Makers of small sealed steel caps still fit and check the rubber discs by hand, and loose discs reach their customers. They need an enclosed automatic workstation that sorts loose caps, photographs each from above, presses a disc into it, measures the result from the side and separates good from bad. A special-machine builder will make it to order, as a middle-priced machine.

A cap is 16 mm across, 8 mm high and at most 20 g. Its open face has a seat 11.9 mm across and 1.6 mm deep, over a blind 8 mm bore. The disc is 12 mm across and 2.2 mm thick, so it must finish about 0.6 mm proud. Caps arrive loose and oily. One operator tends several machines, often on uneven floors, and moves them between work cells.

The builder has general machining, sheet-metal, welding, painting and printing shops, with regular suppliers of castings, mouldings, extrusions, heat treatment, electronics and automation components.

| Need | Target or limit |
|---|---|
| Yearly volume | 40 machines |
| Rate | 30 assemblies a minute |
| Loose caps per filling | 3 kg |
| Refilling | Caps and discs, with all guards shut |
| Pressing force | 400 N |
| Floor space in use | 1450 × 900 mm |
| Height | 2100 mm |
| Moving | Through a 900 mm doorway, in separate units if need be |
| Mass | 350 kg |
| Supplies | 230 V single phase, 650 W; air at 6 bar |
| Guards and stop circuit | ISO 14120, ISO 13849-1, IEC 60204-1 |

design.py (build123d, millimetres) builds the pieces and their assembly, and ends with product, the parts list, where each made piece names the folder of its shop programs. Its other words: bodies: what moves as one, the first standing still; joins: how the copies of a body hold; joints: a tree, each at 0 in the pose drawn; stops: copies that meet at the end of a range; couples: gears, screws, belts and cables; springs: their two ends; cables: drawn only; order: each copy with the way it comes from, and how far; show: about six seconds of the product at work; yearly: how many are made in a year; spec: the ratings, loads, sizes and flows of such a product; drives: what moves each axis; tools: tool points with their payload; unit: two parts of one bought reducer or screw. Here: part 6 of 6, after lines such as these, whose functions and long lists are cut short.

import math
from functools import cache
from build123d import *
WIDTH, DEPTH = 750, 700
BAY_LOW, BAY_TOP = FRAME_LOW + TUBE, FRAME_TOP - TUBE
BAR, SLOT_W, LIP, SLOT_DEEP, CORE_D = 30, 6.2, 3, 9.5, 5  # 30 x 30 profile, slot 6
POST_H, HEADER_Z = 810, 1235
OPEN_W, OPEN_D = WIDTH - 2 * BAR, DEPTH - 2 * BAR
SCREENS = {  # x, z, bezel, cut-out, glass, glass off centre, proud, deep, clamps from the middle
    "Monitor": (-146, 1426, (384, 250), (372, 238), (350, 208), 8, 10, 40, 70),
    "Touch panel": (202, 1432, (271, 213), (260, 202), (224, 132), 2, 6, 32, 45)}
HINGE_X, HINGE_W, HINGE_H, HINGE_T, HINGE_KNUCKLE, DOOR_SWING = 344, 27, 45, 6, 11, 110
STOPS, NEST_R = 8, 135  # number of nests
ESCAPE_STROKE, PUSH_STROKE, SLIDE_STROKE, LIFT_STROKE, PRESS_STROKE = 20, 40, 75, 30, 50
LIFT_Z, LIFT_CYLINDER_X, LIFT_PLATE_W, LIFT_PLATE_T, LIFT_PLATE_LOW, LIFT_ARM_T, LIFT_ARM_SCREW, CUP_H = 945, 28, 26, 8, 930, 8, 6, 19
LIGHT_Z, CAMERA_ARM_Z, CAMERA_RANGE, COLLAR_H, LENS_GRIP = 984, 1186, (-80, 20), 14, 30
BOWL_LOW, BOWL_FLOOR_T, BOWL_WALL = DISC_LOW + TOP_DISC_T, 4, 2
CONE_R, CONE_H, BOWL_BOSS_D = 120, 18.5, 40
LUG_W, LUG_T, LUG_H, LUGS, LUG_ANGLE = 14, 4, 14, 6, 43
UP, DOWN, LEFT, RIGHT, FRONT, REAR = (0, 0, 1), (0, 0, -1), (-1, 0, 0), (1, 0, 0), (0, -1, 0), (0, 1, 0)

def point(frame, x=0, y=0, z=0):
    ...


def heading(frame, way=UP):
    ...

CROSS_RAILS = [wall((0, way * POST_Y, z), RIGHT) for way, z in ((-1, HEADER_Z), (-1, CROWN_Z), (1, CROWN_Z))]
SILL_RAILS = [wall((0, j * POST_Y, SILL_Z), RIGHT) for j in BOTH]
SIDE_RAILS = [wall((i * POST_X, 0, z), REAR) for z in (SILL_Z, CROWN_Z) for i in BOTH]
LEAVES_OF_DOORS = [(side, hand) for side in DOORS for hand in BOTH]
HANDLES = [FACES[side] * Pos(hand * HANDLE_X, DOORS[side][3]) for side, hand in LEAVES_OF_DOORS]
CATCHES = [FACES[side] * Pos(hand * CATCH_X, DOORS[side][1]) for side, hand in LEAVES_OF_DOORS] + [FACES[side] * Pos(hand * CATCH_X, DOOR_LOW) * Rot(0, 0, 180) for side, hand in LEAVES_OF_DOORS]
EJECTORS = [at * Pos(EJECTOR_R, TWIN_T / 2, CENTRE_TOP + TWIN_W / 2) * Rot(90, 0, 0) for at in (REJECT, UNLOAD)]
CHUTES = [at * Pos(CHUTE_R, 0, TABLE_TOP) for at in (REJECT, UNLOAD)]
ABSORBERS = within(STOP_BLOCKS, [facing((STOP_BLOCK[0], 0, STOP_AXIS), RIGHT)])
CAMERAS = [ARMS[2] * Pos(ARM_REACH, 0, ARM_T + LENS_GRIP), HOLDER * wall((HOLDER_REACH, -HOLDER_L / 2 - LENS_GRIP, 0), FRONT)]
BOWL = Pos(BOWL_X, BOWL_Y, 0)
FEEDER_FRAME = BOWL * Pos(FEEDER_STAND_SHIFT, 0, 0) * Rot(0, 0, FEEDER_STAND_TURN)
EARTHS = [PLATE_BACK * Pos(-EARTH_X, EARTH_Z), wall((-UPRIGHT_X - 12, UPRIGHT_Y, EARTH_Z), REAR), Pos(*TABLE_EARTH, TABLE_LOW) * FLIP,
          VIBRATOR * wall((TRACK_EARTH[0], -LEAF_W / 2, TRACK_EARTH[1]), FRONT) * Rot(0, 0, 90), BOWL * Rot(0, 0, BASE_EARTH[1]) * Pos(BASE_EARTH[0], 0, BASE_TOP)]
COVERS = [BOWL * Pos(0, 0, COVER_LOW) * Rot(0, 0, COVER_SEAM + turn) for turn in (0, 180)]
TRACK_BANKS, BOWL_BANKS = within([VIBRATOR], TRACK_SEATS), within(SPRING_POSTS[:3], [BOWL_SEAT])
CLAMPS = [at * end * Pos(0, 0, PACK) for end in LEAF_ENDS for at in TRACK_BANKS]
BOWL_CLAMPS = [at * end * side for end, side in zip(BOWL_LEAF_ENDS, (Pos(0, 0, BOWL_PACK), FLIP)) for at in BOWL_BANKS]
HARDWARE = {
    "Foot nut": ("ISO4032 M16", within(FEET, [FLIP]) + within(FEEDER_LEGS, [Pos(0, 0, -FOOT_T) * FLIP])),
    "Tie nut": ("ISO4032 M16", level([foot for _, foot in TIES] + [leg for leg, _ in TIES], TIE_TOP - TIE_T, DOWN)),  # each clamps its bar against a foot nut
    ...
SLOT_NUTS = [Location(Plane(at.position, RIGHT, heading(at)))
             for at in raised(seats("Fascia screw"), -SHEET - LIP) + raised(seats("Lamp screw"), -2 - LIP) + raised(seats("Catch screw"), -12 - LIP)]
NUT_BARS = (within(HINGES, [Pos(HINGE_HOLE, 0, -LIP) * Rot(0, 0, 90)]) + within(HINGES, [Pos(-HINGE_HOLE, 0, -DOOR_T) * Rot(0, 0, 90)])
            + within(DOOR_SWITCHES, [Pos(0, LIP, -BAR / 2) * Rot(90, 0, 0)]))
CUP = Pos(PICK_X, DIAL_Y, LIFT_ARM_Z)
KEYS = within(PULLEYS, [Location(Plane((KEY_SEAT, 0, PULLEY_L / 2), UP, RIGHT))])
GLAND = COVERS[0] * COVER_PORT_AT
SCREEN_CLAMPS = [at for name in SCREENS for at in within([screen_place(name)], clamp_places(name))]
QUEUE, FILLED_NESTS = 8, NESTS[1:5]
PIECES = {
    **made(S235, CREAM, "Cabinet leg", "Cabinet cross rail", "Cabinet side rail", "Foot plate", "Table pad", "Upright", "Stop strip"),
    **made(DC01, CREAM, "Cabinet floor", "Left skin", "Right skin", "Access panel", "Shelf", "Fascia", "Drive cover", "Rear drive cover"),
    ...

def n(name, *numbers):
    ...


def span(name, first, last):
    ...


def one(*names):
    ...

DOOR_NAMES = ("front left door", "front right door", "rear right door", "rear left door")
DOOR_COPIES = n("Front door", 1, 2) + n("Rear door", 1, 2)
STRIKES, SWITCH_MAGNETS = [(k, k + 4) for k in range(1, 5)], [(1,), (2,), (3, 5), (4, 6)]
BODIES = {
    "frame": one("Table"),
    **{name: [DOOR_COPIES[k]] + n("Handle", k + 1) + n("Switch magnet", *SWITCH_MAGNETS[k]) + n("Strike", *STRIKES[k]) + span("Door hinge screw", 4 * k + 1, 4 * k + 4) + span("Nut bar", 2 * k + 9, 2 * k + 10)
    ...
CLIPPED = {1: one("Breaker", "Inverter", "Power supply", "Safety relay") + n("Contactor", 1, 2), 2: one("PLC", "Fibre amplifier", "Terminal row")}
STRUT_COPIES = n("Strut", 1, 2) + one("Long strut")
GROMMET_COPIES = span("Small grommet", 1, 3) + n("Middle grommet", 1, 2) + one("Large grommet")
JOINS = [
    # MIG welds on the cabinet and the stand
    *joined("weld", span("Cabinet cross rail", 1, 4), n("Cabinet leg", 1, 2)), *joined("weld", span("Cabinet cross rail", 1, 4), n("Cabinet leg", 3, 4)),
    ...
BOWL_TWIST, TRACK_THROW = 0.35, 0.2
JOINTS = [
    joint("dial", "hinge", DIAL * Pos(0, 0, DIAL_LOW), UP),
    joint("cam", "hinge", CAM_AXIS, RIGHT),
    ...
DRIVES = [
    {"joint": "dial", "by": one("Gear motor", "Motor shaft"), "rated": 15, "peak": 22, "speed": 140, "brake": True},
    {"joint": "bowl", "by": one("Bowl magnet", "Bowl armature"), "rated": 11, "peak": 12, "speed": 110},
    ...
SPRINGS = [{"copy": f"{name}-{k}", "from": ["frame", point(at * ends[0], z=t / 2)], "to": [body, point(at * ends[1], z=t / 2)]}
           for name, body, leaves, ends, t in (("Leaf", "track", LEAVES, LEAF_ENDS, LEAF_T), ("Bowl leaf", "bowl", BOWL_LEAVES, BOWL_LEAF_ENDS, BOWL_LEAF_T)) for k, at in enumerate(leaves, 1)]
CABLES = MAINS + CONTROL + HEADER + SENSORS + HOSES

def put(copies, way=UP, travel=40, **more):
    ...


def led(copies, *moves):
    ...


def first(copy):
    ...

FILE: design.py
def group(name, *steps):
    return {"group": name, "steps": list(steps)}


def screwed(name, start=1, stop=None, travel=None, by=None):
    """Steps that bring these fasteners in along their axes, those of one direction together; by: a move that leads them there."""
    standard, places = HARDWARE[name]
    ways = {}
    for k in range(start, (stop or len(places)) + 1):
        ways.setdefault(heading(places[k - 1]), []).append(f"{name}-{k}")
    travel = travel or int(standard.partition("x")[2] or 40) + 2
    return [led(copies, scaled(way, travel), by) if by else put(copies, way, travel) for way, copies in ways.items()]


def each(copies, frames, way=UP, travel=40):
    return [put([copy], heading(at, way), travel) for copy, at in zip(copies, frames)]


def scaled(way, length):
    return tuple(round(v * length, 3) for v in way)


def rail_unit(copy, index):
    """A rail with its two end screws, and the nuts that slide into its slots, from left to right."""
    _, y, z = point((SILL_RAILS + CROSS_RAILS + SIDE_RAILS)[index])
    nuts = zip(map(point, SLOT_NUTS + NUT_BARS[16:]), span("Slot nut", 1, len(SLOT_NUTS)) + span("Nut bar", 17, len(NUT_BARS)))
    return group(copy, first(copy), *[put([nut], RIGHT, OPEN_W) for at, nut in sorted(nuts) if math.dist(at[1:], (y, z)) < BAR / 2], *screwed("Rail end screw", 2 * index + 1, 2 * index + 2))


def access_panel(k, way):
    """The panel goes in with its bolts slid down and its tongue turned aside; here they are put in after it"""
    foot = (0, way * DEPTH / 2, BAY_LOW)
    return [put(n("Panel switch", k), (0, way, 0)), *screwed("Panel switch screw", 2 * k - 1, 2 * k),
            group(f"panel {k}", first(f"Access panel-{k}"), put(n("Latch case", 2 * k - 1, 2 * k) + n("Recessed pull", 2 * k - 1, 2 * k) + n("Lock barrel", k), (0, way, 0)), put(n("Lock nut", k) + n("Earth stud", k) + n("Panel actuator", k), (0, -way, 0)),
                  put(n("Earth lug", len(EARTHS) + k), (0, -way, 0)), *screwed("Earth nut", k, k)),
            {**led([f"@panel {k}"], (0, 3 * way, 12), (0, 100 * way, 0)), "turn": {"at": foot, "axis": (-way, 0, 0), "angle": 15}},
            led(n("Latch bolt", 2 * k - 1, 2 * k) + n("Lock tongue", k), (0, -40 * way, 0), (0, 0, 200)), *screwed("Tongue screw", k, k, 40, (0, 0, 200))]


def door_steps(k):
    out, inward, hand = heading(HANDLES[k]), heading(HANDLES[k], DOWN), LEAVES_OF_DOORS[k][1]
    hinges = [step for h in (2 * k + 1, 2 * k + 2) for step in (put(n("Hinge post leaf", h) + n("Hinge door leaf", h), out), put(n("Nut bar", h + 8), inward))]
    return [group(DOOR_NAMES[k], first(DOOR_COPIES[k]), *hinges, *screwed("Door hinge screw", 4 * k + 1, 4 * k + 4), put(n("Handle", k + 1), out), *screwed("Handle screw", 2 * k + 1, 2 * k + 2),
                  *screwed("Handle nut", 2 * k + 1, 2 * k + 2), put(n("Switch magnet", *SWITCH_MAGNETS[k]), inward), *[put(n("Strike", s), heading(CATCHES[s - 1], REAR)) for s in STRIKES[k]]),
            put([f"@{DOOR_NAMES[k]}"], out, 100), *screwed("Post hinge screw", 4 * k + 1, 4 * k + 4)]


def stacked(leaf, banks, k):
    """Two leaves on their seat, with a spacer between them at each end."""
    return [put(copies, heading(banks[k - 1]), 10) for copies in (n(leaf, 2 * k - 1), n(f"{leaf} spacer", k, k + len(banks)), n(leaf, 2 * k))]


def track_clamp(k):
    return [put(copies, heading(CLAMPS[k - 1]), 10) for copies in (n("Leaf clamp", k), n("Lock washer", 2 * k - 1, 2 * k))] + screwed("Leaf screw", 2 * k - 1, 2 * k)


def bowl_clamp(k):
    return [put(n(piece, k), heading(BOWL_CLAMPS[k - 1]), 10) for piece in ("Bowl leaf clamp", "Bowl lock washer")] + screwed("Bowl leaf screw", k, k)


def rail_screws(start, carriage, move):
    """The carriage is pushed to its other end for the last two."""
    return [*screwed("Guide rail screw", start, start + 1), put(span("Guide rail screw", start + 2, start + 3), FRONT, 20, aside={carriage: move})]


def tied_jack(k, bar):
    return [group(f"jack {k}", first(f"Stand jack-{k}"), *[put([copy], UP, 160) for copy in (f"Tie nut-{k + 2}", bar)]), put([f"@jack {k}"], DOWN, 140)]


INDEXER_PARTS = one("Indexer housing", "Turret", "Cam shaft", "Turret seal") + [copy for piece in ("Turret bearing cup", "Turret bearing cone", "Cam bearing cup", "Cam bearing cone", "Cam seal") for copy in n(piece, 1, 2)]
CABINET_STEPS = [
    first("Cabinet leg-1"), put(n("Cabinet cross rail", 1), RIGHT), put(n("Cabinet leg", 3), RIGHT), put(span("Cabinet side rail", 1, 2), REAR), put(n("Cabinet leg", 2, 4), REAR),
    put(n("Cabinet cross rail", 2), REAR, 60), put(span("Foot plate", 1, 4), DOWN), put(span("Panel pin", 1, 4)), put(one("Cabinet floor"), UP, 700), put(one("Shelf") + n("Upright", 1, 2), UP, 700),
    put(one("Left skin"), LEFT), put(one("Right skin"), RIGHT),
    put(n("Cabinet cross rail", 3, 4) + n("Cabinet side rail", 3, 4), UP, 60), put(n("Stop strip", 1, 2), DOWN), put(span("Table pad", 1, 6)),
    *screwed("Foot nut", 1, 4), *[group(f"foot {k}", first(f"Cabinet foot-{k + 2}"), put(n("Tie nut", k), UP, 90)) for k in (1, 2)],
    put(n("Cabinet foot", 1, 2) + ["@foot 1", "@foot 2"], DOWN, 70), *[put(n("Castor fork", k) + n("Castor wheel", k), DOWN) for k in range(1, 5)],
    put(one("Fan"), RIGHT), *screwed("Fan screw"), put(one("Side grommet", "Feeder controller", "Air unit"), RIGHT), put(one("Isolator", "Isolator knob"), RIGHT), *screwed("Side unit screw", travel=60, by=(0, 0, 300)),
    group("switchgear", first("Mounting plate-1"), put(n("DIN rail", 1, 2), REAR), *screwed("DIN rail screw"), put(CLIPPED[1] + CLIPPED[2], REAR), put(span("Standoff", 1, 4), REAR),
          put(one("Light board"), REAR), *screwed("Board screw"), put(one("Valve bank", "Vision computer"), FRONT), *screwed("Valve screw"), *screwed("Computer screw")),
    put(["@switchgear"], REAR, 300), *screwed("Plate screw"), put(n("Earth lug", 1, 2), REAR), *screwed("Earth screw", 1, 1), *screwed("Earth screw", 2, 2, 60, (100, 0, 0)), put(n("Bin", 1, 2), FRONT, 300), *access_panel(1, -1), *access_panel(2, 1),
]
TABLE_STEPS = [
    first("Table-1"), put(GROMMET_COPIES), put(n("Earth lug", 3), DOWN), *screwed("Earth screw", 3, 3),
    group("indexer", {"put": INDEXER_PARTS}, put(n("Station dowel", 1, 2), DOWN)), put(["@indexer"]), *screwed("Indexer screw"),
    put(one("Key"), heading(KEYS[0])), put(one("Pulley"), RIGHT), *screwed("Pulley set screw", 1, 2), put(one("Cam flag"), LEFT), *screwed("Flag set screw"),
    group("gear motor", first("Motor plate-1"), put(one("Gear motor", "Motor shaft"), RIGHT, 60), *screwed("Motor screw"), put(n("Key", 2), heading(KEYS[1])), put(n("Pulley", 2), LEFT), *screwed("Pulley set screw", 3, 4)),
    put(["@gear motor"], DOWN), *screwed("Motor plate screw"),
    {"put": one("Belt"), "in_place": "wound"},  # the belt is fed through the table's slot and laid over both pulleys with the motor slid up
    put(one("Belt guard"), DOWN, 180), *screwed("Guard screw"),
    put(one("Switch post")), *screwed("Switch post screw"), put(n("Proximity switch", 1, 2), LEFT), *screwed("Proximity nut", travel=40),
    put(one("Press cylinder", "Press rod"), DOWN), *screwed("Press cylinder screw"), put(n("Ball bush", 1, 2)), *screwed("Bush screw"),
    put(one("Anvil shim")), put(one("Anvil", "Tall post", "Short post")), *screwed("Post screw"),
    *[step for k in (1, 2) for step in (group(f"chute {k}", first(f"Chute-{k}"), put(n("Chute tab", k), heading(CHUTES[k - 1], RIGHT))), put([f"@chute {k}"], UP, 200))], *screwed("Chute screw"),
    group("dial", first("Dial-1"), *screwed("Nest dowel"), *screwed("Dial dowel"), put(span("Nest", 1, STOPS)), *screwed("Nest screw"), *screwed("Nest magnet")),
    put(["@dial"]), *screwed("Dial screw"),
    group("centre", first("Centre plate-1"), *[put(n("Pusher cylinder", k) + n("Pusher rods", k)) for k in (1, 2)], *screwed("Ejector screw"), *each(n("Ejector finger", 1, 2), EJECTORS, RIGHT), *screwed("Finger screw"),
          put(one("Sensor arm")), *screwed("Sensor arm screw", 1, 2), put(one("Fibre head"))),
    *screwed("Centre dowel"), put(["@centre"]), *screwed("Centre screw"), put(span("Cap", 1, 4), UP, 12), put(one("Sealing disc"), UP, 12),
    *[group(f"column {k}", first(f"Column-{k}"), put(n("Station dowel", 2 * k + 1, 2 * k + 2), DOWN)) for k in (1, 2)],
    put(["@column 1", "@column 2"]), put(one("Shuttle bed")), *screwed("Bed screw"), put(n("Sensor arm", 2), RIGHT), *screwed("Sensor arm screw", 3, 4), put(n("Fibre head", 4), RIGHT),
    put(n("Pusher cylinder", 3) + n("Pusher rods", 3)), *screwed("Twin cylinder screw", 3, 4), put(one("Shuttle")), put(n("Tool washer", 3, 4)), *screwed("Shuttle screw"), put(one("Magazine block")), *screwed("Magazine screw"),
    group("ram", first("Crosshead-1"), put(n("Guide rod", 1, 2) + one("Punch", "Setter"), DOWN), *screwed("Ram screw", 4, 5), *screwed("Punch screw")),
    put(["@ram"], UP, 250), put(one("Yoke"), DOWN), *screwed("Ram screw", 1, 3),
    group("transfer", first("Transfer stand-1"), put(n("Station dowel", 7, 8), DOWN), put(one("Slide rail", "Slide carriage"), FRONT), *rail_screws(1, "Slide carriage-1", (-SLIDE_STROKE, 0, 0)), put(one("Slide cylinder", "Slide rod"), FRONT), *screwed("Slide cylinder screw"),
          put(one("Slide plate"), FRONT), *screwed("Carriage screw", 1, 4), *screwed("Slide rod screw"), put(one("Lift rail", "Lift carriage"), FRONT), *rail_screws(5, "Lift carriage-1", (0, 0, -LIFT_STROKE)),
          put(one("Lift cylinder", "Lift rod"), FRONT), *screwed("Lift cylinder screw"), put(one("Lift plate"), FRONT), *screwed("Carriage screw", 5, 8), put(one("Lift arm")), *screwed("Lift arm screw"),
          put(one("Cup stem", "Suction cup"), DOWN), put(n("Stop block", 1, 2), FRONT), *screwed("Stop block screw"), *each(n("Shock absorber", 1, 2), ABSORBERS), *screwed("Absorber nut", travel=40)),
    put(one("Escapement cylinder", "Escapement rods")), *screwed("Twin cylinder screw", 1, 2),
    group("gate", first("Escapement gate-1"), put(n("Fibre head", 2), DOWN), *screwed("Gate magnet", travel=20)), put(["@gate"]), put(n("Tool washer", 1, 2)), *screwed("Gate screw"), put(n("Cap", 5), UP, 12),
    led(["@transfer"], (0, 0, 10), (150, 0, 0)), *screwed("Column screw"),
    group("side camera", first("Lens holder-1"), *each(n("Lens", 2) + n("Camera", 2), CAMERAS[1:] * 2, UP, 70), *screwed("Pinch screw", 7, 8)), put(["@side camera"], UP, 200),
    *[step for k, travel in ((1, 300), (2, 150)) for step in (group(f"light {k}", first(f"Clamp arm-{k}"), put(n("Ring light", k) + n("Diffuser", k), DOWN), *screwed("Pinch screw", 2 * k - 1, 2 * k)), put([f"@light {k}"], UP, travel))],
    put(one("Collar"), UP, 200), *screwed("Collar set screw", 1, 1),
    group("top camera", first("Clamp arm-3"), put(one("Lens"), UP, 70), put(one("Camera")), *screwed("Pinch screw", 5, 6)), put(["@top camera"], UP, 100), put(n("Collar", 2)), *screwed("Collar set screw", 2, 2),
    group("track bar", first("Track bar-1"), put(one("Track armature"), DOWN), *screwed("Track armature screw")),
    group("vibrator", first("Track base-1"), put(one("Track magnet")), *screwed("Track magnet screw"), put(one("Trim weight") + n("Earth lug", 4), FRONT), *screwed("Trim screw"), *screwed("Earth screw", 4, 4),
          *stacked("Leaf", TRACK_BANKS, 1), *track_clamp(1), put(["@track bar"], REAR, 70), *track_clamp(3), *stacked("Leaf", TRACK_BANKS, 2), *track_clamp(2), *track_clamp(4)),
    put(["@vibrator"], FRONT, 100), *screwed("Track base screw"),
]
ENCLOSURE_STEPS = [
    put(span("Post", 1, 4)),
    rail_unit("Sill rail-1", 0), rail_unit("Sill rail-2", 1), put(["@Sill rail-1", "@Sill rail-2"], UP, POST_H), *screwed("Sill screw"),
    *[rail_unit(f"Side rail-{k}", k + 4) for k in range(1, 5)], put(["@Side rail-1", "@Side rail-2"], UP, POST_H), put(one("Left window", "Right window"), UP, POST_H),
    put(one("Duct"), LEFT, 20), put(["@Side rail-3", "@Side rail-4"]), put(n("Gasket", 1, 2), UP, 10), put(n("Gasket", 3, 4), DOWN, 10),
    put(one("Track"), RIGHT, 200), *screwed("Track screw"), *[put([cap]) for cap in span("Cap", 6, 5 + QUEUE)], put(one("Track cover"), RIGHT, 250), *screwed("Track cover screw"), put(n("Fibre head", 3), FRONT),
]

HEADER_STEPS = [
    *[rail_unit(f"Cross rail-{k}", k + 1) for k in (1, 2, 3)],
    group("header", first("Fascia-1"), put(["@Cross rail-1"], DOWN), put(["@Cross rail-2"]), *screwed("Fascia screw"),
          *[put(one(name, f"{name} glass", f"{name} pilot"), FRONT, 60) for name in SCREENS], *[led(n("Screen clamp", k), scaled(heading(at, REAR), 4.2), (0, 60, 0)) for k, at in enumerate(SCREEN_CLAMPS, 1)],
          *[put([bezel, cap], FRONT) for bezel, cap in zip(span("Button bezel", 1, 4) + one("Emergency stop bezel"), n("Green button", 1, 2) + one("Run button", "Red button", "Emergency stop head"))],
          put(span("Button contacts", 1, 4) + one("Emergency stop contacts"), REAR), put(one("Work lamp"), REAR), *screwed("Lamp screw")),
    put(["@header", "@Cross rail-3"], UP, 420),
    put(n("Catch", 1, 2, 5, 6) + n("Door switch", 1, 2), FRONT), put(n("Catch", 3, 4, 7, 8) + span("Door switch", 3, 6), REAR),
    *screwed("Catch screw", 5, 6, 30, (0, -100, 0)), *screwed("Catch screw", 7, 8, 30, (0, 100, 0)), *screwed("Door switch screw", 9, 12, 30, (0, 100, 0)),
    *[step for k, way in ((1, -1), (2, 1)) for step in (*screwed("Catch screw", 2 * k - 1, 2 * k, 30, (0, 100 * way, 0)), *screwed("Door switch screw", 4 * k - 3, 4 * k, 30, (0, 100 * way, 0)))],
    put(n("Nut bar", 1, 3, 5, 7), UP, POST_H), put(n("Nut bar", 2, 4, 6, 8), UP, POST_H), *[step for k in range(4) for step in door_steps(k)],
    group("roof", first("Roof-1"), put(one("Tower pole", "Tower green lamp", "Tower amber lamp", "Tower red lamp")), put(one("Tower nut"), DOWN)), put(["@roof"]), put(span("Roof washer", 1, 4)), *screwed("Roof screw"),
    group("magazine", first("Magazine foot-1"), put(one("Magazine floor"), DOWN), *screwed("Magazine floor screw"), put(one("Magazine tube")), put(one("Magazine collar"), UP, 100)), put(["@magazine"], UP, 700),
]
FEEDER_STEPS = [
    group("stand", first("Stand top-1"), put(n("Stand rail", 5, 7), DOWN), put(n("Stand rail", 6, 8), DOWN), put(span("Stand leg", 1, 4), DOWN), *[put(n("Stand rail", k + 1), heading(FEEDER_FRAME * Rot(0, 0, 90 * k), LEFT), 60) for k in range(4)],
          put(span("Stand foot", 1, 4), DOWN), *screwed("Foot nut", 5, 8), put(n("Stand jack", 3, 4), DOWN, 140), *tied_jack(1, "Front tie-1"), *tied_jack(2, "Rear tie-1"),
          *[put(n("Castor fork", k) + n("Castor wheel", k), DOWN) for k in range(5, 9)]),
    group("top disc", first("Top disc-1"), put(one("Centre boss") + n("Spring post", 4, 5, 6), DOWN), put(one("Bowl armature"), DOWN), *screwed("Bowl armature screw"), *screwed("Disc post screw")),
    group("cover", first("Drive cover-1"), put(one("Cover gland"), heading(GLAND)), put(one("Gland nut"), heading(GLAND, DOWN))),
    group("bowl drive", first("Feeder base-1"), put(n("Spring post", 1, 2, 3) + n("Earth lug", 5)), *screwed("Earth screw", 5, 5), *screwed("Base post screw"), put(n("Bowl buffer", 1, 2, 3), DOWN),
          put(one("Bowl magnet", "Bowl coil")), *screwed("Magnet jack screw"), *screwed("Bowl magnet screw"), *[step for k in (1, 2, 3) for step in (*stacked("Bowl leaf", BOWL_BANKS, k), *bowl_clamp(k))],
          put(["@top disc"], UP, 80), *[step for k in (4, 5, 6) for step in bowl_clamp(k)], *each(["@cover", "Rear drive cover-1"], COVERS, REAR, 140), *screwed("Cover screw")),
    group("outer track", first("Outer track-1"), put(one("Inner fence", "Outer fence"))),
    group("bowl", first("Bowl floor-1"), put(span("Rim lug", 1, LUGS), DOWN), *[put([copy], UP, 80) for copy in one("Bowl boss", "Bowl cone", "Lower wall", "Lower flight", "Lower step", "Middle wall", "Middle flight",
                                                                                                                  "Upper step", "Upper wall", "Upper flight")],
          put(n("Deflector", 1), UP, 10), put(n("Deflector", 2), UP, 10), put(one("Scallop ledge"), UP, 80), put(one("Wiper"), UP, 80),
          led(["@outer track"], (-8, 34, 0), (0, 0, 80)), put(STRUT_COPIES, DOWN), put(span("Selector", 1, 4)), put(one("Air jet"), DOWN)),
    group("feeder", first("@stand"), put(["@bowl drive"]), put(span("Lock washer", 9, 11), DOWN), *screwed("Bowl buffer screw"), put(["@bowl"]), *screwed("Centre bolt"), *screwed("Rim screw")),
    put(["@feeder"], RIGHT, 200), put(one("Mains plug"), REAR), put(one("Feeder plug", "Feeder socket"), FRONT), put(n("Throttle", 1, 2), FRONT),
]

product = {
    "name": "Bowl-fed assembly and camera inspection machine",
    "yearly": 40,
    "pieces": PIECES,
    "bodies": BODIES,
    "joins": JOINS,
    "joints": JOINTS,
    "stops": [{"joint": "slide", "at": at, "between": ["Slide plate-1", f"Shock absorber-{k}"]} for k, at in enumerate((0, SLIDE_STROKE), 1)]
    + [{"joint": "camera", "at": at, "between": ["Clamp arm-3", f"Collar-{k}"]} for k, at in enumerate(CAMERA_RANGE, 1)]
    + [stop for k, name in enumerate(DOOR_NAMES) for stop in ({"joint": name, "at": 0, "between": n("Strike", k + 1) + n("Catch", k + 1)},
                                                              {"joint": name, "at": DOOR_SWING, "between": n("Hinge door leaf", 2 * k + 1) + n("Hinge post leaf", 2 * k + 1)})],
    # The cam drives the dial: one turn gives one step and a dwell. This is the mean ratio
    "couples": [{"follows": "cam", "drive": "dial", "ratio": STOPS, "between": one("Cam shaft", "Turret"), "unit": True},
                {"follows": "motor", "drive": "cam", "between": n("Pulley", 2, 1), "belt": "Belt-1"}],
    "springs": SPRINGS,
    "drives": DRIVES,
    "tools": [{"on": "Suction cup-1", "at": point(CUP, z=-CUP_H), "payload_kg": 0.02}, {"on": "Bowl cone-1", "at": point(BOWL, z=BOWL_LOW + CONE_H), "payload_kg": 3}],
    "cables": CABLES,
    "order": [*CABINET_STEPS, group("table", *TABLE_STEPS), put(["@table"], UP, 200), *screwed("Table screw"), *ENCLOSURE_STEPS, *HEADER_STEPS, *FEEDER_STEPS],
    "show": [
        {"move": {"front left door": 100, "front right door": 100}, "seconds": 1.2},
        {"move": {"escapement": ESCAPE_STROKE, "shuttle": PUSH_STROKE, "bowl": BOWL_TWIST, "track": TRACK_THROW, "camera": -55}, "seconds": 0.5, "light": True},
        {"move": {"lift": LIFT_STROKE, "press": PRESS_STROKE, "shuttle": 0, "reject": PUSH_STROKE, "bowl": -BOWL_TWIST, "track": -TRACK_THROW}, "seconds": 0.5},
        {"move": {"lift": 0, "press": 0, "reject": 0, "unload": PUSH_STROKE, "bowl": BOWL_TWIST, "track": TRACK_THROW}, "seconds": 0.5},
        {"move": {"slide": SLIDE_STROKE, "escapement": 0, "unload": 0, "bowl": -BOWL_TWIST, "track": -TRACK_THROW}, "seconds": 0.4},
        {"move": {"lift": LIFT_STROKE, "bowl": 0, "track": 0}, "seconds": 0.3},
        {"move": {"lift": 0}, "seconds": 0.3},
        {"move": {"dial": 360 / STOPS, "slide": 0, "shuttle": PUSH_STROKE}, "seconds": 0.6},
        {"move": {"escapement": ESCAPE_STROKE, "press": PRESS_STROKE, "shuttle": 0, "unload": PUSH_STROKE}, "seconds": 0.5},
        {"move": {"press": 0, "unload": 0, "lift": LIFT_STROKE}, "seconds": 0.5},
        {"move": {"lift": 0}, "seconds": 0.3},
        {"move": {"dial": 2 * 360 / STOPS, "escapement": 0, "camera": 0}, "seconds": 0.6},
        {"move": {"front left door": 0, "front right door": 0}, "seconds": 1},
    ],
    "spec": {"grams": 300000, "volts": 230, "watts": 650, "loads": [{"on": "Anvil-1", "newtons": 400, "way": DOWN}]},
}
